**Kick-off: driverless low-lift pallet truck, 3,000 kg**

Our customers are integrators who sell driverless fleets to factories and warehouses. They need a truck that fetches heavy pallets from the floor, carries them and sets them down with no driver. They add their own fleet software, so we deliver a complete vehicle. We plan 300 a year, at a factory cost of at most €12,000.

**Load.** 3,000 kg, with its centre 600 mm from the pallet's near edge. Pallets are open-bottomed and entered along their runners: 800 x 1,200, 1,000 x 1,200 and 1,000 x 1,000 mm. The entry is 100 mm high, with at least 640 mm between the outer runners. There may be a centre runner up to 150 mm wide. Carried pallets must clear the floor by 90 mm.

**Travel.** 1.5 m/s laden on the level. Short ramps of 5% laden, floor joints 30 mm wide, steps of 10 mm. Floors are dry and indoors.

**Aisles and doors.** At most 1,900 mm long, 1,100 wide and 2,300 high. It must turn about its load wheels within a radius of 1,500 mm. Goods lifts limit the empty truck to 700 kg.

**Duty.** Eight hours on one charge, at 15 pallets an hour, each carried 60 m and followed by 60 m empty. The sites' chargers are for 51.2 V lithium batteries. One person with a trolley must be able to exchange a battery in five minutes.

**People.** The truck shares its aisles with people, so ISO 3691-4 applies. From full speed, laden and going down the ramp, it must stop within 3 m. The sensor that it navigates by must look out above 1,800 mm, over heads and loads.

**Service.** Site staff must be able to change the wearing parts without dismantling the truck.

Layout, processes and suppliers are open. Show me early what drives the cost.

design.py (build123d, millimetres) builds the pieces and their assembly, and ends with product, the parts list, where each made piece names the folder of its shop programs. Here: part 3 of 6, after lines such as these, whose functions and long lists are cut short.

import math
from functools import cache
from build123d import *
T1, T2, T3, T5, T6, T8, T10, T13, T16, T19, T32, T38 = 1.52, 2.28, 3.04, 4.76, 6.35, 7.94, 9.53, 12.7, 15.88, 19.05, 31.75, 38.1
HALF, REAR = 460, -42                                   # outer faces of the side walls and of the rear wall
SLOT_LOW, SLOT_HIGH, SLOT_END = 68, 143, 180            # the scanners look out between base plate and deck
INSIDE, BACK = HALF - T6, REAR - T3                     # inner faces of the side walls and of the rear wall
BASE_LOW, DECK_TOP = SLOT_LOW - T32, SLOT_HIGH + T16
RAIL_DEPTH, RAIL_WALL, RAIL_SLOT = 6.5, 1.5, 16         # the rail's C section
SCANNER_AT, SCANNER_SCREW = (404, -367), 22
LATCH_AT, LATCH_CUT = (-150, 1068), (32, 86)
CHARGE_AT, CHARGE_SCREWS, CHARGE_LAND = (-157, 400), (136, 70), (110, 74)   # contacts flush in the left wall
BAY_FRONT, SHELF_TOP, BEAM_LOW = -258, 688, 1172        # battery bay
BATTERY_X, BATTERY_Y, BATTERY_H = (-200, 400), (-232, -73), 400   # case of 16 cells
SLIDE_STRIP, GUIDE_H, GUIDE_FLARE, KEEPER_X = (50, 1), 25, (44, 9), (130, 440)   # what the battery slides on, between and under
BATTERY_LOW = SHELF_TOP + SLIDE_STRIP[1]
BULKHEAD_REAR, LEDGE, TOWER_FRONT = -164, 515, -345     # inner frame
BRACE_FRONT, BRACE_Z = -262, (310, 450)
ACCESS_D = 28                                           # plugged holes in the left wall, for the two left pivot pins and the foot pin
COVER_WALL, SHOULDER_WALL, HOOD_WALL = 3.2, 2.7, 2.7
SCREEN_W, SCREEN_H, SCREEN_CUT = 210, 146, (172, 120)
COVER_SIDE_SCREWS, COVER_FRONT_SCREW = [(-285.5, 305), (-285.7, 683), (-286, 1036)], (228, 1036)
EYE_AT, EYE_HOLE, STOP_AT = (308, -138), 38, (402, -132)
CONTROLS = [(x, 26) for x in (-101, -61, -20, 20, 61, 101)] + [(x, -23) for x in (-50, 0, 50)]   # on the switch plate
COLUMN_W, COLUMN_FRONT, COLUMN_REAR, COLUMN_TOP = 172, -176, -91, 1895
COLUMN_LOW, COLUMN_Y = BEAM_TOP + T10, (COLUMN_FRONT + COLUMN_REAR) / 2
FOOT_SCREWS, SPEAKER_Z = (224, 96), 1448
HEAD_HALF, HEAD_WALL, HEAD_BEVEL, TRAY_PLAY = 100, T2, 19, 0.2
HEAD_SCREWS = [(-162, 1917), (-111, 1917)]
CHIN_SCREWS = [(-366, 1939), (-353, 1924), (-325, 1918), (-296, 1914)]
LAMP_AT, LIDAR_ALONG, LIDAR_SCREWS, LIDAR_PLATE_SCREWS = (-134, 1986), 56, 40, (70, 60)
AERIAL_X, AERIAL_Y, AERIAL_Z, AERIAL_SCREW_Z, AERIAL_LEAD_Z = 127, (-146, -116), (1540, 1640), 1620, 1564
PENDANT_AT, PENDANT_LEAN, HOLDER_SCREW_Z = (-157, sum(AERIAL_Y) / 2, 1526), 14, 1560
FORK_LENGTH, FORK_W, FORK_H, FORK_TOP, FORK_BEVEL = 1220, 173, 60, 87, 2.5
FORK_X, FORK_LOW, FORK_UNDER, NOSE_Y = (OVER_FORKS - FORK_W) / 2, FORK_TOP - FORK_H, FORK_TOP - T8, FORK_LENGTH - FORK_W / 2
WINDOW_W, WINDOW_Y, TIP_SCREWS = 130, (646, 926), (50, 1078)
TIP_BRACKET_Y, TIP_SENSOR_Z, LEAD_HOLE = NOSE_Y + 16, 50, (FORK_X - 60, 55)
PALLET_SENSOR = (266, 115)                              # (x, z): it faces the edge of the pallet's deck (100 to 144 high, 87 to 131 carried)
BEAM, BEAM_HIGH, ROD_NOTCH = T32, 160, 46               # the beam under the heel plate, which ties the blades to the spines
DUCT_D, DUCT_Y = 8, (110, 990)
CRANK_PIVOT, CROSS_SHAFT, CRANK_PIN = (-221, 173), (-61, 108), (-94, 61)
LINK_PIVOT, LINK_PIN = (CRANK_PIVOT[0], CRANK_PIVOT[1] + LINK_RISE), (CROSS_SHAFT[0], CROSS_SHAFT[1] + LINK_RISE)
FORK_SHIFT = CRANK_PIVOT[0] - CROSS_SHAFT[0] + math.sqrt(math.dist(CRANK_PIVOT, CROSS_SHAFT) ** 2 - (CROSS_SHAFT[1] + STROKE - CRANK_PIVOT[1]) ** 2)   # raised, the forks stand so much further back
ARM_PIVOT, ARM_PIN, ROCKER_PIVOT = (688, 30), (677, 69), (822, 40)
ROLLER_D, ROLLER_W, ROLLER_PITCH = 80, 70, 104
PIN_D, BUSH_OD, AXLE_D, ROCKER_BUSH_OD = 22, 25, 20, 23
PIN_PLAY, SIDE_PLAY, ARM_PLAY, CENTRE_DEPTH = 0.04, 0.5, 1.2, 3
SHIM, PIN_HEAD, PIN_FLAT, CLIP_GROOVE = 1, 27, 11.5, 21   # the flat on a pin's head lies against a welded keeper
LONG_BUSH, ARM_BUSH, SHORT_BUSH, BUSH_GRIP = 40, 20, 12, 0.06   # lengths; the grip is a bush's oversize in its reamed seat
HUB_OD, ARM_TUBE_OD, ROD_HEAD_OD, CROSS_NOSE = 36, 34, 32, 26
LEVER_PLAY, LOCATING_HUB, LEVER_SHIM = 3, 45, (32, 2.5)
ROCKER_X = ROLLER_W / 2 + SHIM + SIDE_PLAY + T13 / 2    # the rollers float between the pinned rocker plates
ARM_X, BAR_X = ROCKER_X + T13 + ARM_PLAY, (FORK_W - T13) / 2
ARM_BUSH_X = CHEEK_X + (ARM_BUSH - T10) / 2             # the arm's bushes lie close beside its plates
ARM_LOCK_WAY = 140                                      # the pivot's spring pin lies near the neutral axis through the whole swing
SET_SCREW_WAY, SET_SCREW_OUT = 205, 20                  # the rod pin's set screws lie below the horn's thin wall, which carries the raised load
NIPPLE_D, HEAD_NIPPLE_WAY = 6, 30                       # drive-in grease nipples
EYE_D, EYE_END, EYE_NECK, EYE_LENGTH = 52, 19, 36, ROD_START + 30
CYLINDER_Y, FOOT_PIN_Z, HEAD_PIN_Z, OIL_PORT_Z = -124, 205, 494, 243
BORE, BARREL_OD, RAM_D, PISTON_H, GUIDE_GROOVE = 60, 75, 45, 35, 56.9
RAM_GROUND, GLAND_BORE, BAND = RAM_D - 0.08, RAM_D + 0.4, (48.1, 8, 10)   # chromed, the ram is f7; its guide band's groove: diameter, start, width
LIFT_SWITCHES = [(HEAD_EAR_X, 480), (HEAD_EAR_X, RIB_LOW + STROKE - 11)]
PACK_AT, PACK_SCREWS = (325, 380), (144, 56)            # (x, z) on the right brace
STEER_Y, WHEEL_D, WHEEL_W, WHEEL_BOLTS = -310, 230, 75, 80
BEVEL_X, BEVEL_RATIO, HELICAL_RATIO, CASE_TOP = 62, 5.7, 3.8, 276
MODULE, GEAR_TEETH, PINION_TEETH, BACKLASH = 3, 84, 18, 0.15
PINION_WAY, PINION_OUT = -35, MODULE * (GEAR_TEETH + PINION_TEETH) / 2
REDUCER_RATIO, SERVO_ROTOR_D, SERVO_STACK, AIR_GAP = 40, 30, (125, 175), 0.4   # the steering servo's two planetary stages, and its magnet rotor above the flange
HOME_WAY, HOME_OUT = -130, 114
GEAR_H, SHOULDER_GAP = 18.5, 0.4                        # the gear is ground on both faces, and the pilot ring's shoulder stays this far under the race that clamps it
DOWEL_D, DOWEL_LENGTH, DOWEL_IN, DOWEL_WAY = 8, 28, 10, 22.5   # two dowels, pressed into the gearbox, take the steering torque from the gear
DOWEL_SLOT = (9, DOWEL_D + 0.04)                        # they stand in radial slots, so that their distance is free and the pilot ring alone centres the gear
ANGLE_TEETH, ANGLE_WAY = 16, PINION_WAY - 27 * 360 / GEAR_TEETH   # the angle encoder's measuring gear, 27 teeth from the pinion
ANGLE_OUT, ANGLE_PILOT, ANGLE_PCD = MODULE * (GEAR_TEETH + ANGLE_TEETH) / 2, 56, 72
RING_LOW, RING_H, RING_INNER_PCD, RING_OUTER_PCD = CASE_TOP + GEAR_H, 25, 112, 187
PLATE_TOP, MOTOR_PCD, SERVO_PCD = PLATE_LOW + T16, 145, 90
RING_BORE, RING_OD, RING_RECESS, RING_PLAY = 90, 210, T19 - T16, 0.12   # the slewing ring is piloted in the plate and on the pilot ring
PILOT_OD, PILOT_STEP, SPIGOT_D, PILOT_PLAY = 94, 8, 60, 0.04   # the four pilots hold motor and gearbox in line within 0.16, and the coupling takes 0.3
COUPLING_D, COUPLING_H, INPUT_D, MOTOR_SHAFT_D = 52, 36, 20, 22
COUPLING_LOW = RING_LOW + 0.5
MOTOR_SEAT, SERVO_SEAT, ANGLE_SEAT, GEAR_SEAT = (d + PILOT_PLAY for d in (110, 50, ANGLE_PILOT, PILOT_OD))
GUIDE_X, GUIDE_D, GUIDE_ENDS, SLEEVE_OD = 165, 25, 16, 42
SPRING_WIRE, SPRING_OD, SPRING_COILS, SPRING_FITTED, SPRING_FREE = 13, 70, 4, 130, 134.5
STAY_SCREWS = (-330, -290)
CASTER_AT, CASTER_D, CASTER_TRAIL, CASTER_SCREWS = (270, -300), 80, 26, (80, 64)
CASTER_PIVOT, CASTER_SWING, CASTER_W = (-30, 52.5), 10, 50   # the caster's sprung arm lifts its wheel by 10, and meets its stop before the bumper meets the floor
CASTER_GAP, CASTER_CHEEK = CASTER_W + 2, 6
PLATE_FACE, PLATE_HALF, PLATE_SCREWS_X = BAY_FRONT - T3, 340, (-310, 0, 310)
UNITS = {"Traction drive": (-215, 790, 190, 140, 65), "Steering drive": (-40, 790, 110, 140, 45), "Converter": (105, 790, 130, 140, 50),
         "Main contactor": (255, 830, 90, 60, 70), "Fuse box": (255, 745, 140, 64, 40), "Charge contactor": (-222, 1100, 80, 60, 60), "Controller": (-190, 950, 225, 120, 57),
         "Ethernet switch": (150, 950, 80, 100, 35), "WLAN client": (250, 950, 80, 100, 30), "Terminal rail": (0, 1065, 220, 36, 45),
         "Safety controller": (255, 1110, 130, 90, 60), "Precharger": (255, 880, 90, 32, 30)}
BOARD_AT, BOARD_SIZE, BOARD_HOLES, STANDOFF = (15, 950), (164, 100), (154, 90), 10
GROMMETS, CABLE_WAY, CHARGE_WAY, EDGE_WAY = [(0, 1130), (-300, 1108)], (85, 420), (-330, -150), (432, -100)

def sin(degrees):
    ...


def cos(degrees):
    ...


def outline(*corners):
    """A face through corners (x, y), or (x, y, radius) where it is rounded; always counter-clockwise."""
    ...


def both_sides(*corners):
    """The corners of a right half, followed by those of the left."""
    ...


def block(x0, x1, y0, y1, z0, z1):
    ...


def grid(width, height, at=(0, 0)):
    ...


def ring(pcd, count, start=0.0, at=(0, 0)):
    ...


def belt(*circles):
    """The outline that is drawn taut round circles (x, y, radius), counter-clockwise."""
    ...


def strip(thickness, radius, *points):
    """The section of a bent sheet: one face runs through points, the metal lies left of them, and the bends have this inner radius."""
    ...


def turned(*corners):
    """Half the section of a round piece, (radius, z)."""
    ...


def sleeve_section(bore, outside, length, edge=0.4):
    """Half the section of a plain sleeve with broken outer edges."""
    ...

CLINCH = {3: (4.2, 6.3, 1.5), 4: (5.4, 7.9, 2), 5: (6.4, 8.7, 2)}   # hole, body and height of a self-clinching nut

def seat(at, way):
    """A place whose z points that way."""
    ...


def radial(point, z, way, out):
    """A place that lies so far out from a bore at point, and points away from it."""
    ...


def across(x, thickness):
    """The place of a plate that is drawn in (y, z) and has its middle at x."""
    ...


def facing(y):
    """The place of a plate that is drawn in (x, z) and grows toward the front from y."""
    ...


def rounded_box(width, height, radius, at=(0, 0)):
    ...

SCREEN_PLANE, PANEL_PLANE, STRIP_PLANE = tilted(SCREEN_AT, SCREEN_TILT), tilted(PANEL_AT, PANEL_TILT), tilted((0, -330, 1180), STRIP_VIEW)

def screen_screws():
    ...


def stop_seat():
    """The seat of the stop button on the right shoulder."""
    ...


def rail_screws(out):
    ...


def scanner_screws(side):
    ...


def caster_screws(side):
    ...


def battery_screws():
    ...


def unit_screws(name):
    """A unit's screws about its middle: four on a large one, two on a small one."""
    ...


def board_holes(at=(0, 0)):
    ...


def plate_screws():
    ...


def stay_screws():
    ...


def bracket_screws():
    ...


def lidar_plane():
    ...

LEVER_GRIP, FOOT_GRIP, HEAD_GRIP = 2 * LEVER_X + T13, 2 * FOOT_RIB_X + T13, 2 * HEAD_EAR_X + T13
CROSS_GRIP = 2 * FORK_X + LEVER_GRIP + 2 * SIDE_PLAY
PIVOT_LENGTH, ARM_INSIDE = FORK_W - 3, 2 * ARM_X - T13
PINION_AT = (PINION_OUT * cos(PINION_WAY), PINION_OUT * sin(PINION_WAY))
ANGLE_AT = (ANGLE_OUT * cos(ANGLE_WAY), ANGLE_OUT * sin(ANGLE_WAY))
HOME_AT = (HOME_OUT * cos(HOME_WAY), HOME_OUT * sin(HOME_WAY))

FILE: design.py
def make_spring_seat():
    with BuildPart() as washer:
        Cylinder(SPRING_OD / 2 + 1, T8, align=(Align.CENTER, Align.CENTER, Align.MIN))
        Hole(20.5 / 2)
    return washer.part


def make_rod_stay():
    """Holds a guide rod's tip; it is drawn about that rod."""
    reach = FORK_X - GUIDE_X
    with BuildPart() as stay:
        extrude(outline((-18, -18, 12), (reach - 12, -33, 6), (reach + 12, -33, 6), (reach + 12, 33, 6), (reach - 12, 33, 6), (-18, 18, 12)), T10)
        Hole(GUIDE_ENDS / 2)
        with Locations(*((reach, y - STEER_Y) for y in STAY_SCREWS)):
            Hole(9 / 2)
    return stay.part


def gear_outline(teeth):
    """Involute teeth of 20 degrees, one of them on +x."""
    pitch = MODULE * teeth / 2
    base, tip, root = pitch * cos(20), pitch + MODULE, pitch - 1.25 * MODULE
    involute = lambda r: math.tan(math.acos(base / r)) - math.acos(base / r)
    half = lambda r: math.degrees((math.pi * MODULE / 2 - BACKLASH) / (2 * pitch) + involute(pitch) - involute(max(r, base)))
    start = max(base, root + 0.3 * MODULE)
    radii = [start + (tip - start) * f for f in (0, 0.12, 0.35, 0.65, 1)]
    at = lambda r, angle: (r * cos(angle), r * sin(angle))
    foot, edges = half(start) + math.degrees(0.27 * MODULE / root), []
    for k in range(teeth):
        mid, following = 360 * k / teeth, 360 * (k + 1) / teeth
        rising, falling = (Edge.make_spline([at(r, mid + s * half(r)) for r in radii]) for s in (-1, 1))
        edges += [Edge.make_tangent_arc(rising @ 0, -(rising % 0), at(root, mid - foot)), rising, Edge.make_three_point_arc(rising @ 1, at(tip, mid), falling @ 1), falling,
                  Edge.make_tangent_arc(falling @ 0, -(falling % 0), at(root, mid + foot)), Edge.make_line(at(root, mid + foot), at(root, following - foot))]
    face = Face(Wire(edges))
    return face if face.normal_at().Z > 0 else -face


GEAR_TURN = PINION_WAY                                  # one of the gear's teeth points at the pinion


def dowel_slots():
    with BuildSketch() as slots:
        with PolarLocations(RING_INNER_PCD / 2, 2, DOWEL_WAY - GEAR_TURN):
            SlotOverall(*DOWEL_SLOT)
    return slots.sketch


def gear_blank(face, height=GEAR_H, slotted=True):
    with BuildPart() as gear:
        extrude(face, height)
        Hole(GEAR_SEAT / 2)
        with Locations(*ring(RING_INNER_PCD, 8, -GEAR_TURN)):
            Hole(9 / 2)
        if slotted:
            extrude(dowel_slots(), height, mode=Mode.SUBTRACT)
        with Locations(*ring(2 * HOME_OUT, 1, HOME_WAY - GEAR_TURN)):
            Hole(5 / 2)  # the home switch finds the head of a screw here
    return gear.part


@cache
def make_steering_gear():
    """Of plate that is sold quenched and tempered to 300 HB; it runs greased against the case-hardened pinion."""
    return gear_blank(gear_outline(GEAR_TEETH))


def make_steering_pinion():
    with BuildPart() as pinion:
        extrude(gear_outline(PINION_TEETH), 21)
        Hole(20 / 2)
        add(block(0, 12.8, -3, 3, 0, 21), mode=Mode.SUBTRACT)  # DIN 6885 keyway
    return pinion.part


def make_pilot_ring():
    """Sits on the gearbox's spigot, and centres the steering gear and the slewing ring on it."""
    bore, low, high, top = (SPIGOT_D + PILOT_PLAY) / 2, PILOT_OD / 2, (RING_BORE - PILOT_PLAY) / 2, GEAR_H + PILOT_STEP
    step = GEAR_H - SHOULDER_GAP
    with BuildPart() as pilot:
        revolve(turned((bore + 0.5, 0), (low - 0.5, 0), (low, 0.5), (low, step - 0.5), (low - 0.5, step), (high, step), (high, top - 1), (high - 1, top), (bore, top), (bore, 0.5)), Axis.Z)
    return pilot.part


# ---------------------------------------------------------------- Standard parts
UP = (Align.CENTER, Align.CENTER, Align.MIN)
DOWN = (Align.CENTER, Align.CENTER, Align.MAX)
SCREW_HEADS = {  # diameter, height and key of each head
    "ISO4762": {4: (7, 4, 3), 5: (8.5, 5, 4), 6: (10, 6, 5), 8: (13, 8, 6), 10: (16, 10, 8)},
    "ISO7380": {3: (5.7, 1.65, 2), 4: (7.6, 2.2, 2.5), 5: (9.5, 2.75, 3), 6: (10.5, 3.3, 4)},
    "ISO10642": {6: (13.44, 3.72, 4)}, "TAPPING": {4.2: (8, 3.5, 3)}}


@cache
def make_screw(name):
    standard, size = name.split()
    d, length = map(float, size.lstrip("M").split("x"))
    across_head, height, key = SCREW_HEADS[standard][d]
    r, top = across_head / 2, 0 if standard == "ISO10642" else height
    head = {"ISO4762": [(d / 2, 0), (r, 0), (r, 0.9 * height), (0.9 * r, height)], "ISO10642": [(d / 2, -height), (r, 0)]}.get(
        standard, [(d / 2, 0), (r, 0), (r, 0.2 * height), (0.8 * r, 0.65 * height), (0.45 * r, height)])
    with BuildPart() as screw:
        revolve(turned((0, -length), (d / 2 - 0.5, -length), (d / 2, 0.5 - length), *head, (0, top)), Axis.Z)
        with BuildSketch(Plane.XY.offset(top)):
            RegularPolygon(key / 2, 6, major_radius=False)
        extrude(amount=-0.55 * height, mode=Mode.SUBTRACT)
    return screw.part


@cache
def make_nut(size, flats, height, collar=0):
    with BuildPart() as nut:
        with BuildSketch():
            RegularPolygon(flats / 2, 6, major_radius=False)
        extrude(amount=height)
        Cylinder(0.47 * flats, height + collar, align=UP)
        Hole(size / 2)
    return nut.part


@cache
def make_clinch_nut(size):
    shank, body, height = CLINCH[size]
    with BuildPart() as nut:
        revolve(turned((size / 2, -0.9), (shank / 2, -0.9), (shank / 2, 0), (body / 2, 0), (body / 2, height), (size / 2, height)), Axis.Z)
    return nut.part


@cache
def make_ring(bore, outside, length):
    """A bush, washer, seal or bearing ring that stands on z = 0."""
    with BuildPart() as part:
        revolve(sleeve_section(bore, outside, length, min(0.3, length / 5)), Axis.Z)
    return part.part


@cache
def make_long_bush():
    """Its grease hole faces -x."""
    with BuildPart() as bush:
        add(make_ring(PIN_D + 0.02, BUSH_OD + BUSH_GRIP, LONG_BUSH))
        with Locations(radial((0, 0), LONG_BUSH / 2, 180, BUSH_OD)):
            Hole(4 / 2, BUSH_OD)
    return bush.part


@cache
def make_grease_nipple():
    """Its serrated shank is drawn plain."""
    shank = (NIPPLE_D + 0.09) / 2
    with BuildPart() as nipple:
        revolve(turned((1, -4), (NIPPLE_D / 2 - 0.3, -4), (shank, -3.5), (shank, 0), (4, 0), (4, 1.5), (3, 1.5), (1, 0.3)), Axis.Z)
    return nipple.part


@cache
def make_set_screw():
    with BuildPart() as screw:
        revolve(turned((0, -6), (2.4, -6), (3, -5.4), (3, 0), (0, 0)), Axis.Z)
        with BuildSketch():
            RegularPolygon(3 / 2, 6, major_radius=False)
        extrude(amount=-3, mode=Mode.SUBTRACT)
    return screw.part


@cache
def make_access_plug():
    r = ACCESS_D / 2
    with BuildPart() as plug:
        revolve(turned((0, 1.5), (r + 2, 1.5, 1), (r + 2, 0), (r + 0.3, 0), (r + 0.3, 1 - T6), (r - 0.5, -T6), (r - 3, -T6), (r - 3, -1), (0, -1)), Axis.Z)
    return plug.part


def make_slide_strip():
    """About the battery screw that passes through it."""
    start = BATTERY_X[0] - battery_screws()[0][0]
    with BuildPart() as slide:
        add(block(start, 24, -SLIDE_STRIP[0] / 2, SLIDE_STRIP[0] / 2, 0, SLIDE_STRIP[1]))
        Hole(9 / 2)
    return slide.part


@cache
def make_circlip():
    r = CLIP_GROOVE / 2
    with BuildPart() as clip:
        with BuildSketch():
            with Locations((0, -0.6)):
                Circle(1.21 * r)
            with Locations((0, r + 1.5)):
                RectangleRounded(11, 5, 2)
            Circle(r, mode=Mode.SUBTRACT)
            with Locations((0, r + 1.5)):
                Rectangle(1.5, 8, mode=Mode.SUBTRACT)
            with Locations(*both_sides((3, r + 2))):
                Circle(1, mode=Mode.SUBTRACT)
        extrude(amount=1.2)
    return clip.part


@cache
def make_spring_pin(length, d=5):
    with BuildPart() as pin:
        Cylinder(d / 2, length)
        Hole(0.3 * d)
    return pin.part


def make_dowel():
    """It is m6, and so 0.012 over its reamed hole."""
    r = (DOWEL_D + 0.012) / 2
    with BuildPart() as dowel:
        revolve(turned((0, 0), (r - 0.4, 0), (r, 1.5), (r, DOWEL_LENGTH - 1.5), (r - 0.4, DOWEL_LENGTH), (0, DOWEL_LENGTH)), Axis.Z)
    return dowel.part


def make_key():
    with BuildPart() as key:
        Box(6, 6, 18, align=UP)
    return key.part


def make_lifting_eye():
    with BuildPart() as eye:
        revolve(turned((0, -27), (7, -27), (8, -26), (8, 0), (17.5, 0), (17.5, 4), (11, 11), (0, 11)), Axis.Z)
        with Locations(seat((0, 0, 31.5), (1, 0, 0))):
            Torus(24.5, 7)
    return eye.part


@cache
def make_sleeve(hole, length):
    """A split rubber sleeve that is pushed into a hole in thick plate, down from z = 0."""
    r = hole / 2
    with BuildPart() as sleeve:
        revolve(turned((r - 3, 2), (r + 4, 2), (r + 4, 0), (r + 0.3, 0), (r + 0.3, 1 - length), (r - 0.5, -length), (r - 3, -length)), Axis.Z)
    return sleeve.part


@cache
def make_grommet(hole):
    """Its inner lip is tapered, to be pushed through the hole."""
    r, rim, lip = hole / 2, 0.58 * hole, 0.55 * hole
    with BuildPart() as grommet:
        revolve(turned((r - 3, -2), (r - 0.5, -2), (lip, -0.6), (lip, 0), (r, 0), (r, T3), (rim, T3), (rim, T3 + 2), (r - 3, T3 + 2)), Axis.Z)
    return grommet.part


def make_guide_ring():
    with BuildPart() as guide:
        revolve(sleeve_section(GUIDE_GROOVE, BORE - 0.05, 10, 0.2), Axis.Z, 356)
    return guide.part


def make_guide_band():
    with BuildPart() as band:
        revolve(sleeve_section(RAM_D, BAND[0], BAND[2], 0.2), Axis.Z, 356)
    return band.part


def make_breather():
    with BuildPart() as breather:
        with BuildSketch():
            RegularPolygon(8 / 2, 6, major_radius=False)
        extrude(amount=3)
        revolve(turned((0, -5), (2.5, -5), (2.5, 0), (3.5, 0), (3, 8, 1), (0, 8)), Axis.Z)
        with Locations((0, 0, -5)):
            Cylinder(2.5 / 2, 11, align=UP, mode=Mode.SUBTRACT)
    return breather.part


def make_hose_union():
    """From its sealing face; its hexagon stands outside the foot rib, and its stud holds the hose-burst valve."""
    with BuildPart() as union:
        revolve(turned((0, -10), (13.16 / 2, -10), (13.16 / 2, 0), (19 / 2, 0), (19 / 2, 16), (14 / 2, 16), (14 / 2, 40), (0, 40)), Axis.Z)
        with BuildSketch(Plane.XY.offset(16)):
            RegularPolygon(22 / 2, 6, major_radius=False)
        extrude(amount=8)
        Hole(6 / 2)
    return union.part


def make_roller_hub():
    with BuildPart() as hub:
        revolve(turned(*((r, s * z) for s in (1, -1) for r, z in [(20.5, ROLLER_W / 2 - 14), (23.49, ROLLER_W / 2 - 14), (23.49, ROLLER_W / 2), (29, ROLLER_W / 2)][::s])), Axis.Z)
    return hub.part


@cache
def make_tread(bore, outside, width, edge):
    with BuildPart() as tyre:
        revolve(turned((bore / 2, -width / 2), (outside / 2, -width / 2, edge), (outside / 2, width / 2, edge), (bore / 2, width / 2)), Axis.Z)
    return tyre.part


# ---------------------------------------------------------------- Bought drive parts, about the steering axis
AXLE = Plane((0, 0, WHEEL_D / 2), x_dir=(0, 1, 0), z_dir=(1, 0, 0))
GEAR_ROOM, INPUT_BEARINGS = (240, 260), 30              # the helical stage's room, and the length over its input bearings


def make_gearbox_housing():
    """A helical stage in the top case and a spiral bevel stage in the drum, in oil. The input pinion's shaft runs in two 6004 bearings in the spigot, which alone set its centre distance."""
    with BuildPart() as housing:
        extrude(Plane.XY.offset(234) * belt((0, 0, 72), (BEVEL_X, 0, 56)), CASE_TOP - 234)
        with Locations((0, 0, CASE_TOP)):
            Cylinder(SPIGOT_D / 2, GEAR_H - 0.5, align=UP)
        extrude(Plane.YZ.offset(42) * outline((-62, WHEEL_D / 2), (62, WHEEL_D / 2), (40, 236), (-40, 236)), 52)
        add(AXLE * Solid.revolve(turned((0, 42), (73, 42), (73, 98, 6), (40, 104), (0, 104)), 360, Axis.Z))
        add(AXLE * Solid.revolve(turned((0, 18), (38, 18), (48, 42), (0, 42)), 360, Axis.Z))
        extrude(Plane.XY.offset(GEAR_ROOM[0]) * belt((0, 0, 20), (BEVEL_X, 0, 51)), GEAR_ROOM[1] - GEAR_ROOM[0], mode=Mode.SUBTRACT)
        add(AXLE * Solid.revolve(turned((0, 17), (22.55, 17), (22.55, 48), (66, 48), (66, 90), (15.05, 90), (15.05, 99), (0, 99)), 360, Axis.Z), mode=Mode.SUBTRACT)
        with Locations((BEVEL_X, 0, 172)):
            Cylinder(24.1 / 2, 72, align=UP, mode=Mode.SUBTRACT)
        with Locations((0, 0, GEAR_ROOM[1])):
            Cylinder(28.1 / 2, 50, align=UP, mode=Mode.SUBTRACT)
            Cylinder(42.02 / 2, INPUT_BEARINGS + 0.1, align=UP, mode=Mode.SUBTRACT)
        with Locations(*((x, y, CASE_TOP) for x, y in ring(RING_INNER_PCD, 8))):
            Hole(8 / 2, 13)
        with Locations(*((x, y, CASE_TOP) for x, y in ring(RING_INNER_PCD, 2, DOWEL_WAY))):
            Hole(DOWEL_D / 2, DOWEL_IN + 1)  # H7
    return housing.part


def make_gearbox_output():
    """Wheel flange, shaft and crown wheel, along z."""
    with BuildPart() as shaft:
        revolve(turned((0, -18), (25, -18), (25, -6), (55, -6), (55, 12), (22.5, 12), (22.5, 48.1), (30, 48.1), (30, 78), (46, 78), (46, 71.5), (63, 74.5), (63, 89.9), (15, 89.9), (15, 98), (0, 98)), Axis.Z)
        with Locations(*ring(WHEEL_BOLTS, 5, 90)):
            Hole(10 / 2)
    return shaft.part


def make_gearbox_bevel_shaft():
    with BuildPart() as shaft:
        revolve(turned((0, 161), (8.8, 161), (11.8, 178), (12, 183), (12, GEAR_ROOM[0] + 0.1), (49, GEAR_ROOM[0] + 0.1), (49, GEAR_ROOM[1] - 0.1), (0, GEAR_ROOM[1] - 0.1)), Axis.Z)
    return shaft.part


def make_gearbox_input():
    """Pinion and keyed shaft; its two bearings are drawn with it as one journal."""
    low, first, last, r, top = GEAR_ROOM[0] + 0.1, GEAR_ROOM[1] + 0.1, GEAR_ROOM[1] + INPUT_BEARINGS, INPUT_D / 2 - 0.01, COUPLING_LOW + COUPLING_H / 2 - 1
    with BuildPart() as pinion:
        revolve(turned((0, low), (12.8, low), (12.8, first), (21, first), (21, last), (14, last), (14, COUPLING_LOW), (r, COUPLING_LOW), (r, top - 0.5), (r - 0.5, top), (0, top)), Axis.Z)
        add(block(0, INPUT_D / 2 + 2.5, -2.99, 2.99, COUPLING_LOW, top - 1))  # key
    return pinion.part


def make_motor_coupling():
    """Two keyed hubs with crowned teeth in a floating steel sleeve, drawn as one, simplified. It lies between the input's shoulder and the motor shaft's end."""
    low, high, half, r = INPUT_D / 2, MOTOR_SHAFT_D / 2, COUPLING_H / 2, COUPLING_D / 2
    with BuildPart() as coupling:
        revolve(turned((low, 0), (r - 8, 0), (r - 8, 3), (r, 3), (r, COUPLING_H - 3), (r - 8, COUPLING_H - 3), (r - 8, COUPLING_H), (high + 0.8, COUPLING_H), (high, COUPLING_H - 0.8), (high, half), (low, half)), Axis.Z)
        add(block(0, low + 2.8, -3, 3, 0, half), mode=Mode.SUBTRACT)  # DIN 6885 keyways
        add(block(0, high + 2.8, -3, 3, half, COUPLING_H), mode=Mode.SUBTRACT)
    return coupling.part

def make_drive_wheel_hub():
    with BuildPart() as hub:
        revolve(turned((25.02, -18), (78, -18), (82, -WHEEL_W / 2), (92, -WHEEL_W / 2), (92, WHEEL_W / 2), (82, WHEEL_W / 2), (78, -6), (25.02, -6)), Axis.Z)
        with Locations(*ring(WHEEL_BOLTS, 5, 90)):
            Hole(11 / 2)
    return hub.part


def make_slewing_inner():
    with BuildPart() as race:
        revolve(turned((RING_BORE / 2 + 0.5, 0), (73.9, 0), (73.9, 9.5), (77.9, 13.5), (73.9, 17.5), (73.9, RING_H), (RING_BORE / 2, RING_H), (RING_BORE / 2, 0.5)), Axis.Z)
        with Locations(*((x, y, RING_H) for x, y in ring(RING_INNER_PCD, 8))):
            CounterBoreHole(9 / 2, 14 / 2, 11)
    return race.part


def make_slewing_outer():
    with BuildPart() as race:
        revolve(turned((74, 2), (RING_OD / 2, 2), (RING_OD / 2, RING_H + 1.5), (RING_OD / 2 - 0.5, RING_H + 2), (74, RING_H + 2), (74, 17.5), (78, 13.5), (74, 9.5)), Axis.Z)
        with Locations(*ring(RING_OUTER_PCD, 8, 22.5)):
            Hole(8 / 2)
    return race.part


MOTOR_LENGTH, BRAKE_LENGTH, BRAKE_D, BRAKE_STAGE = 164, 64, 130, 30


def make_traction_stator():
    """A servo motor of frame 130, from its flange at z = 0."""
    with BuildPart() as stator:
        with BuildSketch():
            Rectangle(130, 130)
            Circle(83, mode=Mode.INTERSECT)
        extrude(amount=12)
        with BuildSketch():
            RegularPolygon(64, 8, major_radius=False, rotation=22.5)
        extrude(amount=MOTOR_LENGTH)
        Cylinder(110 / 2, 5, align=DOWN)
        with Locations((0, -76, 120)):
            Box(70, 28, 56)  # terminal box
        revolve(turned((0, -5), (11.05, -5), (11.05, 20), (36, 20), (36, 145), (11.05, 145), (11.05, MOTOR_LENGTH), (0, MOTOR_LENGTH)), Axis.Z, mode=Mode.SUBTRACT)
        with Locations(*ring(MOTOR_PCD, 4, 45)):
            Hole(9 / 2)
    return stator.part


def make_traction_rotor():
    low, top = COUPLING_LOW + COUPLING_H / 2 + 0.3 - PLATE_TOP, MOTOR_LENGTH + BRAKE_LENGTH + 14
    with BuildPart() as rotor:
        revolve(turned((0, low), (10.99, low), (10.99, 20.1), (35.3, 20.1), (35.3, 144.9), (11, 144.9), (11, top - 16), (5, top - 16), (5, top), (0, top)), Axis.Z)
        add(block(0, MOTOR_SHAFT_D / 2 + 2.5, -2.99, 2.99, low + 1, low + 17))  # key
    return rotor.part


def make_traction_brake():
    """Two stages, each with its own disc, springs and coil."""
    r = BRAKE_D / 2
    discs = [corner for z in (6, 6 + BRAKE_STAGE) for corner in ((r, z), (r - 4, z), (r - 4, z + 6), (r, z + 6))]
    with BuildPart() as brake:
        revolve(turned((11.5, 0), (r, 0), *discs, (r, BRAKE_LENGTH, 3), (11.5, BRAKE_LENGTH)), Axis.Z)
        extrude(Plane.XZ * strip(5, 4, (r - 2, 22), (r + 14, 22), (r + 14, BRAKE_LENGTH + 32)), 7, both=True)  # hand release
    return brake.part


def make_traction_encoder():
    with BuildPart() as encoder:
        revolve(turned((5.1, 0), (38, 0), (38, 24, 4), (0, 24), (0, 15), (5.1, 15)), Axis.Z)
    return encoder.part


def make_steering_servo():
    """A servo motor of frame 60 on a 40:1 planetary reducer, from its flange at z = 0."""
    (low, high), bore = SERVO_STACK, SERVO_ROTOR_D / 2 + AIR_GAP
    with BuildPart() as servo:
        with BuildSketch():
            Rectangle(80, 80)
            Circle(52, mode=Mode.INTERSECT)
        extrude(amount=8)
        Cylinder(76 / 2, 92, align=UP)
        Cylinder(50 / 2, 5, align=DOWN)
        with BuildSketch(Plane.XY.offset(92)):
            RectangleRounded(60, 60, 8)
        extrude(amount=118)
        with Locations((0, 0, 210)):
            Cylinder(27, 20, align=UP)  # encoder
        revolve(turned((0, -5), (12.55, -5), (12.55, 20), (25.1, 20), (25.1, 36), (7.05, 36), (7.05, low - 0.1), (bore, low - 0.1), (bore, high + 0.1), (6.05, high + 0.1), (6.05, 221), (0, 221)), Axis.Z, mode=Mode.SUBTRACT)
        with Locations(*ring(SERVO_PCD, 4, 45)):
            Hole(6.6 / 2)
    return servo.part


def make_steering_rotor():
    """Its shaft ends in the reducer's sun below and in the encoder above; the planets between sun and output carrier are not drawn."""
    (low, high), r = SERVO_STACK, SERVO_ROTOR_D / 2
    with BuildPart() as rotor:
        revolve(turned((0, 36.5), (5, 36.5), (5, 60), (7, 60), (7, low), (r, low), (r, high), (6, high), (6, 220), (0, 220)), Axis.Z)
    return rotor.part


PINION_LOW = CASE_TOP - 1


def make_steering_output():
    low = PINION_LOW - PLATE_TOP
    with BuildPart() as shaft:
        revolve(turned((0, low + 0.5), (9.99, low + 0.5), (9.99, low + 21), (12.5, low + 21), (12.5, 20.1), (25, 20.1), (25, 35.9), (0, 35.9)), Axis.Z)
        add(block(6.6, 12, -3, 3, low + 1.5, low + 19.5), mode=Mode.SUBTRACT)
        with Locations((0, 0, low + 0.5)):
            Hole(6 / 2, 16)
    return shaft.part


ANGLE_H, ANGLE_GEAR_LOW = 72, CASE_TOP + 3 - PLATE_TOP


def make_angle_encoder():
    """From its flange at z = 0; its neck, with the shaft's bearings, is piloted in the drive plate."""
    neck = ANGLE_GEAR_LOW + 20
    with BuildPart() as encoder:
        revolve(turned((6.02, neck), (16, neck), (16, -T16), (ANGLE_PILOT / 2 - 1, -T16), (ANGLE_PILOT / 2, 1 - T16), (ANGLE_PILOT / 2, 0), (ANGLE_PCD / 2 + 6, 0), (ANGLE_PCD / 2 + 6, 6), (29, 6), (29, ANGLE_H, 3),
                       (0, ANGLE_H), (0, 20.1), (15.1, 20.1), (15.1, 9.9), (6.02, 9.9)), Axis.Z)
        with Locations(*ring(ANGLE_PCD, 3)):
            Hole(5.5 / 2)
    return encoder.part


def make_angle_gear():
    """The encoder's shaft with its measuring gear, which goes through the pilot's hole."""
    with BuildPart() as gear:
        extrude(Plane.XY.offset(ANGLE_GEAR_LOW) * gear_outline(ANGLE_TEETH), 12)
        revolve(turned((0, ANGLE_GEAR_LOW), (6, ANGLE_GEAR_LOW), (6, 10), (15, 10), (15, 20), (0, 20)), Axis.Z)
    return gear.part


def make_caster_plate():
    """The caster's parts are drawn about its swivel, on the floor."""
    with BuildPart() as plate:
        with BuildSketch(Plane.XY.offset(SLOT_HIGH)):
            RectangleRounded(CASTER_SCREWS[0] + 22, CASTER_SCREWS[1] + 22, 8)
        extrude(amount=-6)
        revolve(turned((0, 137), (32, 137), (32, 127), (10, 127), (10, 116.9), (18, 116.9), (18, 112), (0, 112)), Axis.Z)
        with Locations(*((x, y, SLOT_HIGH) for x, y in grid(*CASTER_SCREWS))):
            Hole(9 / 2)
    return plate.part


def make_caster_fork():
    """The arm's horns squeeze a polyurethane spring in the case over the wheel; the peg ends the arm's swing."""
    (y, z), half = CASTER_PIVOT, CASTER_GAP / 2 - 0.1
    with BuildPart() as fork:
        extrude(Plane.YZ * outline((y - 14, z), (y + 12, z), (y + 10, 94, 4), (CASTER_TRAIL + 14, 94, 4), (CASTER_TRAIL + 14, 111.5, 4), (y + 11, 111.5), (y + 11, 117), (y + 2, 117), (y - 14, 100)), half, both=True)
        with Locations((0, 0, 117)):
            Cylinder(34, 9.9, align=UP)
            Hole(10.05)
        with Locations(seat((0, y, z), (1, 0, 0))):
            Cylinder(14, 2 * half)
            Hole(16.05 / 2)
        with Locations(seat((0, y, z + 24), (1, 0, 0))):
            Cylinder(10 / 2, CASTER_GAP + 2 * CASTER_CHEEK)
    return fork.part


def make_caster_arm():
    (y, z), axle = CASTER_PIVOT, (CASTER_TRAIL, CASTER_D / 2)
    with BuildPart() as arm:
        for x in (CASTER_GAP / 2, -CASTER_GAP / 2 - CASTER_CHEEK):
            extrude(Plane.YZ.offset(x) * belt((y, z, 15), (*axle, 14), (y + 2, z + 48, 12)), CASTER_CHEEK)
        with BuildSketch(Plane.YZ):
            SlotArc(Edge.make_three_point_arc(*(ring(48, 1, 90 - CASTER_SWING * k, CASTER_PIVOT)[0] for k in (0, 0.5, 1))), 10.04)
        extrude(amount=CASTER_GAP, both=True, mode=Mode.SUBTRACT)
        for spot, d in ((CASTER_PIVOT, 16), (axle, 15)):
            with Locations(seat((0, *spot), (1, 0, 0))):
                Cylinder(d / 2, CASTER_GAP + 2 * CASTER_CHEEK + 1)
    return arm.part


PACK_W, LOAD_SWITCH_H = 116, 42
GAUGE_PORT = seat((-PACK_W / 2, 0, 104), (-1, 0, 0))


def make_pack_block():
    """The power pack's parts are drawn from the brace's face, z toward the front."""
    with BuildPart() as valves:
        Box(PACK_SCREWS[0] + 22, 80, 10, align=UP)
        Box(PACK_W, 80, 118, align=UP)
        with Locations(GAUGE_PORT):
            Hole(13.16 / 2, 13)  # G1/4, on the cylinder's side of the check valve
        with Locations((-25, 0, 118)):
            Cylinder(18, 36, align=UP)  # lowering valve
        with Locations((28, 0, 118)):
            Cylinder(11, 20, align=UP)  # relief valve
        with Locations((-25, 0, 154)):
            Cylinder(7, 10, align=UP)  # knob that lowers by hand
        with Locations((8, -24, 118)):
            Cylinder(10, 12, align=UP)  # flow regulator behind the lowering valve
        Cylinder(10, 26, align=DOWN)  # G1/4 outlet with its union
        with Locations(*grid(*PACK_SCREWS)):
            Hole(9 / 2)
    return valves.part


def make_load_switch():
    """From its sealing face, with its plug on top."""
    with BuildPart() as switch:
        revolve(turned((0, -10), (13.16 / 2, -10), (13.16 / 2, 0), (10, 0), (10, 32), (6, 32), (6, LOAD_SWITCH_H), (0, LOAD_SWITCH_H)), Axis.Z)
        with BuildSketch(Plane.XY.offset(1)):
            RegularPolygon(22 / 2, 6, major_radius=False)
        extrude(amount=9)
    return switch.part


def make_pack_motor():
    with BuildPart() as motor:
        with Locations(seat((0, 40, 62), (0, 1, 0))):
            Cylinder(57, 170, align=UP)
            Cylinder(44, 190, align=UP)
        with Locations(seat((-70, 120, 62), (0, 1, 0))):
            Cylinder(24, 70, align=UP)  # pump contactor
    return motor.part


def make_pack_tank():
    with BuildPart() as tank:
        with Locations((0, -105, 62)):
            Box(110, 130, 104)
        fillet(tank.edges().filter_by(Axis.Y), 22)
        with Locations((0, -62, 114)):
            Cylinder(12, 14, align=UP)  # filler and breather
    return tank.part


# ---------------------------------------------------------------- Bought electrics and fittings
PLUG_AT = (BATTERY_X[1] - 90, sum(BATTERY_Y) / 2, BATTERY_H + 14)


def make_battery():
    (x0, x1), (y0, y1) = BATTERY_X, BATTERY_Y
    with BuildPart() as battery:
        add(block(x0, x1, y0, y1, 0, BATTERY_H))
        fillet(battery.edges().filter_by(Axis.Z), 5)
        add(block(x1, x1 + 32, y0 + 12, y1 - 12, 0, 4))
        with Locations(*battery_screws()):
            Hole(9 / 2)
        extrude(Plane.XY.offset(250) * strip(10, 6, (x1, y0 + 20), (x1 + 36, y0 + 20), (x1 + 36, y1 - 20), (x1, y1 - 20)), 18)  # handle
        with Locations(PLUG_AT):
            Box(70, 55, 28, align=(Align.MAX, Align.CENTER, Align.CENTER))  # 175 A socket
            Box(30, 45, 16, align=(Align.MAX, Align.CENTER, Align.CENTER), mode=Mode.SUBTRACT)
    return battery.part


def make_battery_plug():
    with BuildPart() as plug:
        Box(50, 55, 26, align=(Align.MIN, Align.CENTER, Align.CENTER))
        fillet(plug.edges().filter_by(Axis.X), 5)
        Box(28, 45, 16.04, align=(Align.MAX, Align.CENTER, Align.CENTER))
    return plug.part


# The fuse box's terminals. Behind the battery's lie the fuses to main (150 A), converter (15 A) and precharger (5 A);
# behind the switched one, which the main contactor feeds, those to pump (60 A), steering (30 A) and the precharger's return (5 A).
FUSE_TERMINALS = {"return": (-42, 15), "switched": (-14, 15), "main": (14, 15), "precharge": (42, 15), "steering": (-42, -15), "pump": (-14, -15), "converter": (14, -15), "battery": (42, -15)}


def sockets(name):
    """The sockets on a unit's face, about its middle."""
    x, z, width, height, depth = UNITS[name]
    if name == "Fuse box":
        return [(*spot, depth) for spot in FUSE_TERMINALS.values()]
    count = max(2, (width - 28) // 26)
    return [((k - (count - 1) / 2) * (width - 28) / count, 0 if height < 70 else 18 - height / 2, depth) for k in range(count)]


@cache
def make_unit(name):
    """A flanged electrical unit, z out of the plate."""
    x, z, width, height, depth = UNITS[name]
    with BuildPart() as unit:
        Box(width, height, 4, align=UP)
        Box(width - 28, height, depth - 8, align=UP)
        fillet(unit.edges().filter_by(Axis.Z), 2)
        with Locations(*sockets(name)):
            Box(18, 20, 8, align=DOWN)
        if name.endswith(("drive", "Converter")):
            with Locations((0, 20, depth - 8)), GridLocations(9, 0, (width - 36) // 9, 1):
                Box(2.5, height - 50, 8, align=UP)  # cooling fins
        with Locations(*unit_screws(name)):
            Hole(5.5 / 2)
    return unit.part


def make_standoff():
    with BuildPart() as standoff:
        Cylinder(4.2 / 2, STANDOFF, align=UP)
        Hole(3 / 2)
    return standoff.part


def make_scanner_base():
    with BuildPart() as base:
        with BuildSketch():
            RectangleRounded(58, 58, 5, rotation=45)
        extrude(amount=-31)
        with Locations(*both_sides((SCANNER_SCREW, 0))):
            Hole(5 / 2, 12)
    return base.part


def make_scanner_optics():
    with BuildPart() as optics:
        revolve(turned((0, -31), (26, -31), (24, -64, 3), (0, -64)), Axis.Z)
    return optics.part


def lidar_body():
    return Solid.revolve(turned((0, 0), (37, 0), (37, 8, 2), (31, 10), (30, 70, 3), (0, 70)), 360, Axis.Z)


def lidar_pane():
    return extrude(Plane.YZ.offset(26) * rounded_box(20, 34, 6, (0, 46)), 10, mode=Mode.PRIVATE).rotate(Axis.Z, -90)  # it faces ahead


def make_lidar():
    pane = lidar_pane()
    with BuildPart() as lidar:
        add(lidar_body())
        add(pane, mode=Mode.SUBTRACT)
        with Locations(*ring(LIDAR_SCREWS, 3, 90)):
            Hole(4 / 2, 8)
    return lidar.part


def make_lidar_window():
    pane = lidar_pane()
    with BuildPart() as window:
        add(lidar_body())
        add(pane, mode=Mode.INTERSECT)
    return window.part


@cache
def make_sensor():
    """An M12 barrel, its face at z = 0 and its plug below."""
    with BuildPart() as sensor:
        revolve(turned((0, 0), (5.4, 0), (6, -0.6), (6, -52), (4.5, -52), (4.5, -60), (0, -60)), Axis.Z)
    return sensor.part


def make_screen_case():
    with BuildPart() as case:
        with BuildSketch():
            RectangleRounded(SCREEN_W, SCREEN_H, 5)
        extrude(amount=8)
        chamfer(case.edges().group_by(Axis.Z)[-1], 2)
        Box(SCREEN_CUT[0] - 5, SCREEN_CUT[1] - 5, 28, align=DOWN)
        with Locations((0, 2, 8)):
            Box(156, 88, 2, align=DOWN, mode=Mode.SUBTRACT)
        with BuildSketch(Plane.XY.offset(8)):
            with Locations((0, 2)):
                Rectangle(172, 102)  # the bezel steps down to the glass
            with Locations((0, 60), (0, -57)):
                Rectangle(SCREEN_W, 1.5)  # seams of the front panel
            with Locations(*((95, y) for y in (-16, 0, 16))):
                Circle(2)  # status lights
        extrude(amount=-0.8, mode=Mode.SUBTRACT)
        with Locations(*screen_screws()):
            Hole(4 / 2, 6)
    return case.part


def make_screen_glass():
    with BuildPart() as glass:
        with Locations((0, 2, 6)):
            Box(156, 88, 1, align=UP)
    return glass.part


def panel_control(*head):
    """A 22 mm panel device: its head (radius, z) in front of the panel, its thread and contacts behind."""
    with BuildPart() as control:
        revolve(turned((0, -42), (9.5, -42), (9.5, -18), (11, -18), (11, 0), *head), Axis.Z)
    return control.part


@cache
def make_push_button():
    return panel_control((14.5, 0), (14.5, 11, 1.5), (11.5, 11), (11.5, 12.5, 1), (0, 12.5))


@cache
def make_selector():
    with BuildPart() as selector:
        add(panel_control((14.5, 0), (14.5, 10, 1.5), (0, 10)))
        with BuildSketch(Plane.XY.offset(10)):
            SlotOverall(26, 7, rotation=60)
        extrude(amount=12)
    return selector.part


@cache
def make_service_socket():
    with BuildPart() as socket:
        add(panel_control((14, 0), (14, 14, 2), (0, 14)))
        add(block(-13, 13, -19, -6, 0, 5))  # hinge of the dust cap
    return socket.part


def make_buzzer():
    return panel_control((14.5, 0), (14.5, 7, 2), (4, 7), (4, 4), (0, 4))


@cache
def make_stop_button():
    return panel_control((14, 0), (14, 24), (20, 28), (20, 38, 3), (0, 41))


@cache
def make_lamp():
    return panel_control((25, 0), (25, 27, 17), (0, 27))


@cache
def make_stop_guard():
    with BuildPart() as guard:
        revolve(turned((11.2, 0), (30, 0), (32, 36), (29.5, 36), (27.5, 2), (11.2, 2)), Axis.Z)
        extrude(Plane.YZ * outline((-13, 12, 8), (13, 12, 8), (20, 40), (-20, 40)), 40, both=True, mode=Mode.SUBTRACT)
        with Locations(seat((0, 0, 22), (0, 1, 0))):
            Hole(9 / 2)  # for a padlock
    return guard.part


def make_aerial():
    with BuildPart() as aerial:
        revolve(turned((0, -8), (3, -8), (3, 0), (4.7, 0), (4.7, 110), (3.8, 184, 2), (0, 184)), Axis.Z)
    return aerial.part


def pendant_head():
    return Pos(-5, 0, 162) * Rot(0, -PENDANT_LEAN, 0)


def make_pendant():
    with BuildPart() as pendant:
        with BuildSketch():
            RectangleRounded(34, 28, 4)
        extrude(amount=130)
        extrude(Plane.XZ * outline(*both_sides((12, 0), (3.5, 8.5), (3.5, 40))), 9.3, both=True, mode=Mode.SUBTRACT)
        with Locations(pendant_head() * Pos(0, 6, 0)):
            Box(86, 46, 86)
        with Locations(pendant_head() * Pos(22, -17, 0)):
            Box(14, 3, 30, mode=Mode.SUBTRACT)
        with BuildSketch(Plane(pendant_head() * Pos(18, -17, 0) * Rot(90, 0, 0))):
            Ellipse(17, 36)
            Ellipse(16, 35, mode=Mode.SUBTRACT)
        extrude(amount=-0.6, mode=Mode.SUBTRACT)  # the seam round its window
        add(block(40, 44, -4, 10, 98, 136))  # belt clip
    return pendant.part


def make_pendant_window():
    with BuildPart() as window:
        with Locations(pendant_head() * Pos(22, -16, 0)):
            Box(14, 1, 30)
    return window.part


def make_speaker():
    with BuildPart() as speaker:
        Box(96, 84, 44, align=UP)
        with Locations((0, 0, 44)):
            Cone(14, 36, 12, align=DOWN, mode=Mode.SUBTRACT)
        with Locations(*both_sides((35, 0))):
            Hole(4 / 2, 8)
    return speaker.part


def make_latch():
    """A flush lift-and-turn latch that snaps into the door, z outward from the door's face."""
    width, height = LATCH_CUT
    with BuildPart() as latch:
        with BuildSketch():
            RectangleRounded(width + 7, height + 7, 5)
        extrude(amount=2)
        with BuildSketch():
            RectangleRounded(width - 0.3, height - 0.3, 3)
        extrude(amount=-T6 - 6)
        extrude(Plane.XZ * outline(*both_sides((width / 2 + 0.5, -T6), (width / 2 - 1, -T6 - 5))), 20, both=True)  # barbs
        with BuildSketch(Plane.XY.offset(2)):
            RectangleRounded(22, height - 12, 3)
            with Locations((0, 8)):
                RectangleRounded(19, height - 31, 2, mode=Mode.SUBTRACT)
        extrude(amount=-5, mode=Mode.SUBTRACT)
        with Locations((0, 28, -T6 - 6)):
            Box(8, 8, 2.5, align=DOWN)
        with Locations((0, 28, -T6 - 8.5)):
            Hole(5 / 2, 8)
    return latch.part


def make_latch_cam():
    with BuildPart() as cam:
        extrude(Plane.YZ * strip(3, 2, (-10, -T6 - 9), (23, -T6 - 9), (30, -T6 - 3), (52, -T6 - 3)), 9, both=True)
        Box(8.1, 8.1, 40, mode=Mode.SUBTRACT)
    return cam.part


def make_charge_plate():
    """From the wall's inner face, z outward."""
    bar = make_charge_bar()
    with BuildPart() as plate:
        extrude(rounded_box(CHARGE_SCREWS[0] + 22, CHARGE_SCREWS[1] + 22, 6), -10)
        extrude(rounded_box(*CHARGE_LAND, 4), T6)
        with Locations((0, 18, T6 - 8), (0, -18, T6 - 8)):
            add(bar, mode=Mode.SUBTRACT)
        with Locations(*grid(*CHARGE_SCREWS)):
            Hole(6.6 / 2)
    return plate.part


@cache
def make_charge_bar():
    with BuildPart() as bar:
        Box(96, 24, 8, align=UP)
        Box(100, 28, 3, align=UP)  # its foot is moulded in
    return bar.part


# ---------------------------------------------------------------- Places
SIDES = (1, -1)                                         # the first copy of a pair is the right one
FORKS = [s * FORK_X for s in SIDES]
DRIVE, CYLINDER, PACK = Pos(0, STEER_Y), Pos(0, CYLINDER_Y), facing(BRACE_FRONT) * Pos(PACK_AT)
SERVO = DRIVE * Pos(*PINION_AT, PLATE_TOP) * Rot(0, 0, PINION_WAY)
ENCODER = DRIVE * Pos(*ANGLE_AT, PLATE_TOP) * Rot(0, 0, ANGLE_WAY)
PINION = DRIVE * Pos(*PINION_AT, PINION_LOW) * Rot(0, 0, PINION_WAY + 180 + 180 / PINION_TEETH)
WHEEL, PANEL, SCREEN, LIDAR = DRIVE * AXLE.location, PANEL_PLANE.location, SCREEN_PLANE.location, lidar_plane().location
LATCH = Plane.YZ.offset(HALF).location * Pos(LATCH_AT)
CHARGER = seat((-INSIDE, *CHARGE_AT), (-1, 0, 0))
BOARD = facing(BAY_FRONT - STANDOFF) * Pos(BOARD_AT)
FLIP = Rot(180, 0, 0)
BRACKETS = [Pos(0, 0, COVER_FRONT_SCREW[1]) * Rot(0, turn, 0) for turn in (0, 180)]
GUIDES = [Pos(s * GUIDE_X, STEER_Y) for s in SIDES]
CASTERS = [Pos(s * CASTER_AT[0], CASTER_AT[1]) for s in SIDES]
SCANNERS = [Pos(s * SCANNER_AT[0], SCANNER_AT[1], SLOT_HIGH) for s in SIDES]
LAMPS = [seat((s * HEAD_HALF, *LAMP_AT), (s, 0, 0)) for s in SIDES]
STOPS = [seat((s * stop_seat().origin.X, STOP_AT[1], stop_seat().origin.Z), (s * stop_seat().z_dir.X, 0, stop_seat().z_dir.Z)) for s in SIDES]
KNOBS = [PANEL * Pos(*spot, T2) for spot in CONTROLS]


def on_axis(x, point):
    """A place on the cross axis through (y, z), with its z along +x."""
    return seat((x, *point), (1, 0, 0))


def fork_pairs(half):
    """The four places half a width to each side of the forks' middles."""
    return [x + k * half for x in FORKS for k in SIDES]


ROLLERS = [on_axis(x, (ROCKER_PIVOT[0] + k * ROLLER_PITCH / 2, ROCKER_PIVOT[1])) for x in FORKS for k in (-1, 1)]
BEARINGS = [at * turn * Pos(0, 0, ROLLER_W / 2 - 14) for at in ROLLERS for turn in (Rot(), FLIP)]
LEVER_PINS = [seat((s * (FORK_X + LEVER_GRIP / 2), *point), (s, 0, 0)) * Rot(0, 0, turn) for point, turn in ((CRANK_PIVOT, 0), (CRANK_PIN, 180), (LINK_PIVOT, 0), (LINK_PIN, 180)) for s in SIDES]
FOOT_PIN, HEAD_PIN = seat((-FOOT_GRIP / 2, CYLINDER_Y, FOOT_PIN_Z), (-1, 0, 0)), on_axis(HEAD_GRIP / 2, (CYLINDER_Y, HEAD_PIN_Z))
CIRCLIPS = [at * Pos(0, 0, -grip - SIDE_PLAY - 1.25) for at, grip in (*((at, LEVER_GRIP) for at in LEVER_PINS), (FOOT_PIN, FOOT_GRIP), (HEAD_PIN, HEAD_GRIP))]
SHAFT_CLIPS = [seat((s * (CROSS_GRIP / 2 + 0.05), *CROSS_SHAFT), (s, 0, 0)) for s in SIDES]
SHORT_BUSHES = [on_axis(x - SHORT_BUSH / 2, ROCKER_PIVOT) for x in fork_pairs(ROCKER_X)]
ARM_BUSHES = [on_axis(x - ARM_BUSH / 2, point) for half, point in ((ARM_BUSH_X, ARM_PIVOT), ((ARM_INSIDE - ARM_BUSH) / 2 - ARM_PLAY, ARM_PIN)) for x in fork_pairs(half)]
ARM_PIVOTS = [on_axis(x, ARM_PIVOT) * Rot(0, 0, ARM_LOCK_WAY - 90) for x in FORKS]
SET_SCREWS = [across(x, 0) * radial(ARM_PIN, 0, SET_SCREW_WAY, (PIN_D - PIN_PLAY) / 2 + 6) for x in fork_pairs(ARM_X)]
NIPPLES = [*(across(x, 0) * radial(point, 0, way, out) for point, way, out in ((CROSS_SHAFT, 180, CROSS_NOSE), (CRANK_PIN, 180, EYE_END), (ARM_PIN, HEAD_NIPPLE_WAY, ROD_HEAD_OD / 2)) for x in FORKS),
           *(seat((x + s * PIVOT_LENGTH / 2, *ARM_PIVOT), (s, 0, 0)) for x in FORKS for s in SIDES)]
LONG_BUSHES = [on_axis(x - LONG_BUSH / 2, point) for point in (CRANK_PIVOT, LINK_PIVOT, LINK_PIN, CRANK_PIN) for x in FORKS]
HUBS = [seat((s * FORK_X, *point), (s, 0, 0)) for point in (CRANK_PIVOT, LINK_PIVOT) for s in SIDES]
LEVER_SHIMS = [on_axis(x + k * (LONG_BUSH + LEVER_PLAY) / 2 - LEVER_SHIM[1] / 2, point) for x, point in ((FORK_X, CROSS_SHAFT), *((x, LINK_PIN) for x in FORKS)) for k in SIDES]
DUCTS = [seat((s * (FORK_X - BAR_X + (T13 + DUCT_D) / 2), DUCT_Y[0], FORK_UNDER - DUCT_D / 2), (0, 1, 0)) for s in SIDES]
SMALL_SLEEVES = [*(Pos(*spot, DECK_TOP) for spot in (*both_sides(SCANNER_AT), EDGE_WAY)), *(seat((x, 0, z), (0, 1, 0)) for x, z in both_sides(LEAD_HOLE))]
LARGE_SLEEVES = [Pos(*CHARGE_WAY, SHELF_TOP), *(seat((x, BULKHEAD_REAR, z), (0, 1, 0)) for x, z in both_sides(CABLE_WAY))]
LONG_SPRING_PINS = [at * Pos(0, 0, k * ROCKER_X) * Rot(90, 0, 0) for at in ROLLERS for k in SIDES] + [Pos(x + ARM_X, *ROCKER_PIVOT) for x in FORKS]
SENSORS = {  # each M12 barrel's face, which its thread sets, and how far behind it its locknut bears
    "Tip sensor": [(seat((x, TIP_BRACKET_Y + 36, TIP_SENSOR_Z), (0, 1, 0)), 36) for x in FORKS],
    "Pallet sensor": [(seat((PALLET_SENSOR[0], -1, PALLET_SENSOR[1]), (0, 1, 0)), BEAM - 1 + 6)],
    "Lift switch": [(seat((x, BULKHEAD_REAR + out, z), (0, 1, 0)), out + T13 + 6) for (x, z), out in zip(LIFT_SWITCHES, (14, 14 + FORK_SHIFT))],
    "Home switch": [(DRIVE * seat((*HOME_AT, RING_LOW + 6.5), (0, 0, -1)), PLATE_TOP - RING_LOW - 6.5 + 6)]}
PANEL_NUTS = [at * Pos(0, 0, -wall - 7) for places, wall in ((KNOBS, T2), (STOPS, SHOULDER_WALL + T3), (LAMPS, HEAD_WALL)) for at in places]


def unit_place(name):
    return facing(PLATE_FACE) * Pos(UNITS[name][:2])


def spread(place, spots, z=0.0):
    return [place * Pos(x, y, z) for x, y in spots]


SCREWS = {  # all metric screws, the gland and the guide rods' nuts go in with medium threadlocker; those of cover, panel and screen, which clamp ABS, have a dry nylon patch instead
    "Rail screw": ("ISO7380 M5x12", rail_screws(RAIL_WALL)),
    "Caster screw": ("ISO4762 M8x20", [Pos(x, y, SLOT_HIGH - 6) * FLIP for s in SIDES for x, y in caster_screws(s)]),
    "Scanner screw": ("ISO4762 M5x25", [Pos(x, y, DECK_TOP) for s in SIDES for x, y in scanner_screws(s)]),
    "Stay screw": ("ISO4762 M8x25", [Pos(x, y, LEDGE + T10) for x in FORKS for y in STAY_SCREWS]),
    "Inner ring screw": ("ISO4762 M8x45", spread(DRIVE, ring(RING_INNER_PCD, 8), RING_LOW + RING_H - 11)),
    "Outer ring screw": ("ISO4762 M8x30", spread(DRIVE, ring(RING_OUTER_PCD, 8, 22.5), PLATE_TOP)),
    "Motor screw": ("ISO4762 M8x25", spread(DRIVE, ring(MOTOR_PCD, 4, 45), PLATE_TOP + 12)),
    "Servo screw": ("ISO4762 M6x20", spread(SERVO, ring(SERVO_PCD, 4, 45), 8)),
    "Encoder screw": ("ISO4762 M5x16", spread(ENCODER, ring(ANGLE_PCD, 3), 6)),
    "Pinion screw": ("ISO4762 M6x16", [PINION * Pos(0, 0, -3) * FLIP]),
    "Wheel screw": ("ISO4762 M10x25", [at * FLIP for at in spread(WHEEL, ring(WHEEL_BOLTS, 5, 90), -18)]),
    "Home screw": ("ISO4762 M5x10", [DRIVE * Pos(*HOME_AT, RING_LOW)]),
    "Tip screw": ("ISO10642 M6x16", [Pos(x, TIP_SCREWS[1], FORK_TOP) for x in fork_pairs(TIP_SCREWS[0] / 2)]),
    "Pack screw": ("ISO4762 M8x20", spread(PACK, grid(*PACK_SCREWS), 10)),
    "Battery screw": ("ISO4762 M8x16", spread(Pos(), battery_screws(), BATTERY_LOW + 4)),
    "Charger screw": ("ISO4762 M6x16", [at * FLIP for at in spread(CHARGER, grid(*CHARGE_SCREWS), -10)]),
    "Latch screw": ("ISO7380 M5x8", [LATCH * Pos(0, 28, -T6 - 9) * FLIP]),
    "Plate screw": ("ISO4762 M6x16", spread(facing(PLATE_FACE), plate_screws())),
    "Unit screw": ("ISO4762 M5x10", [at for name in UNITS for at in spread(unit_place(name), unit_screws(name), 4)]),
    "Bracket screw": ("ISO4762 M5x10", spread(facing(PLATE_FACE), (*stay_screws(), *bracket_screws()), T3)),
    "Board screw": ("ISO7380 M3x6", spread(BOARD, board_holes(), 1.6)),
    "Foot screw": ("ISO4762 M10x20", spread(Pos(0, COLUMN_Y), grid(*FOOT_SCREWS), COLUMN_LOW)),
    "Speaker screw": ("ISO7380 M4x10", [seat((s * 35, COLUMN_REAR, SPEAKER_Z), (0, 1, 0)) for s in SIDES]),
    "Aerial screw": ("ISO7380 M4x10", [seat((COLUMN_W / 2 + T3, y, AERIAL_SCREW_Z), (1, 0, 0)) for y in AERIAL_Y]),
    "Holder screw": ("ISO7380 M4x12", [seat((-COLUMN_W / 2 - T6, y, HOLDER_SCREW_Z), (-1, 0, 0)) for y in AERIAL_Y]),
    "Head screw": ("ISO7380 M4x8", [seat((s * HEAD_HALF, *spot), (s, 0, 0)) for s in SIDES for spot in HEAD_SCREWS]),
    "Chin screw": ("ISO7380 M3x6", [seat((s * HEAD_HALF, *spot), (s, 0, 0)) for s in SIDES for spot in CHIN_SCREWS]),
    "Lidar plate screw": ("ISO7380 M3x8", spread(LIDAR, grid(*LIDAR_PLATE_SCREWS), T3)),
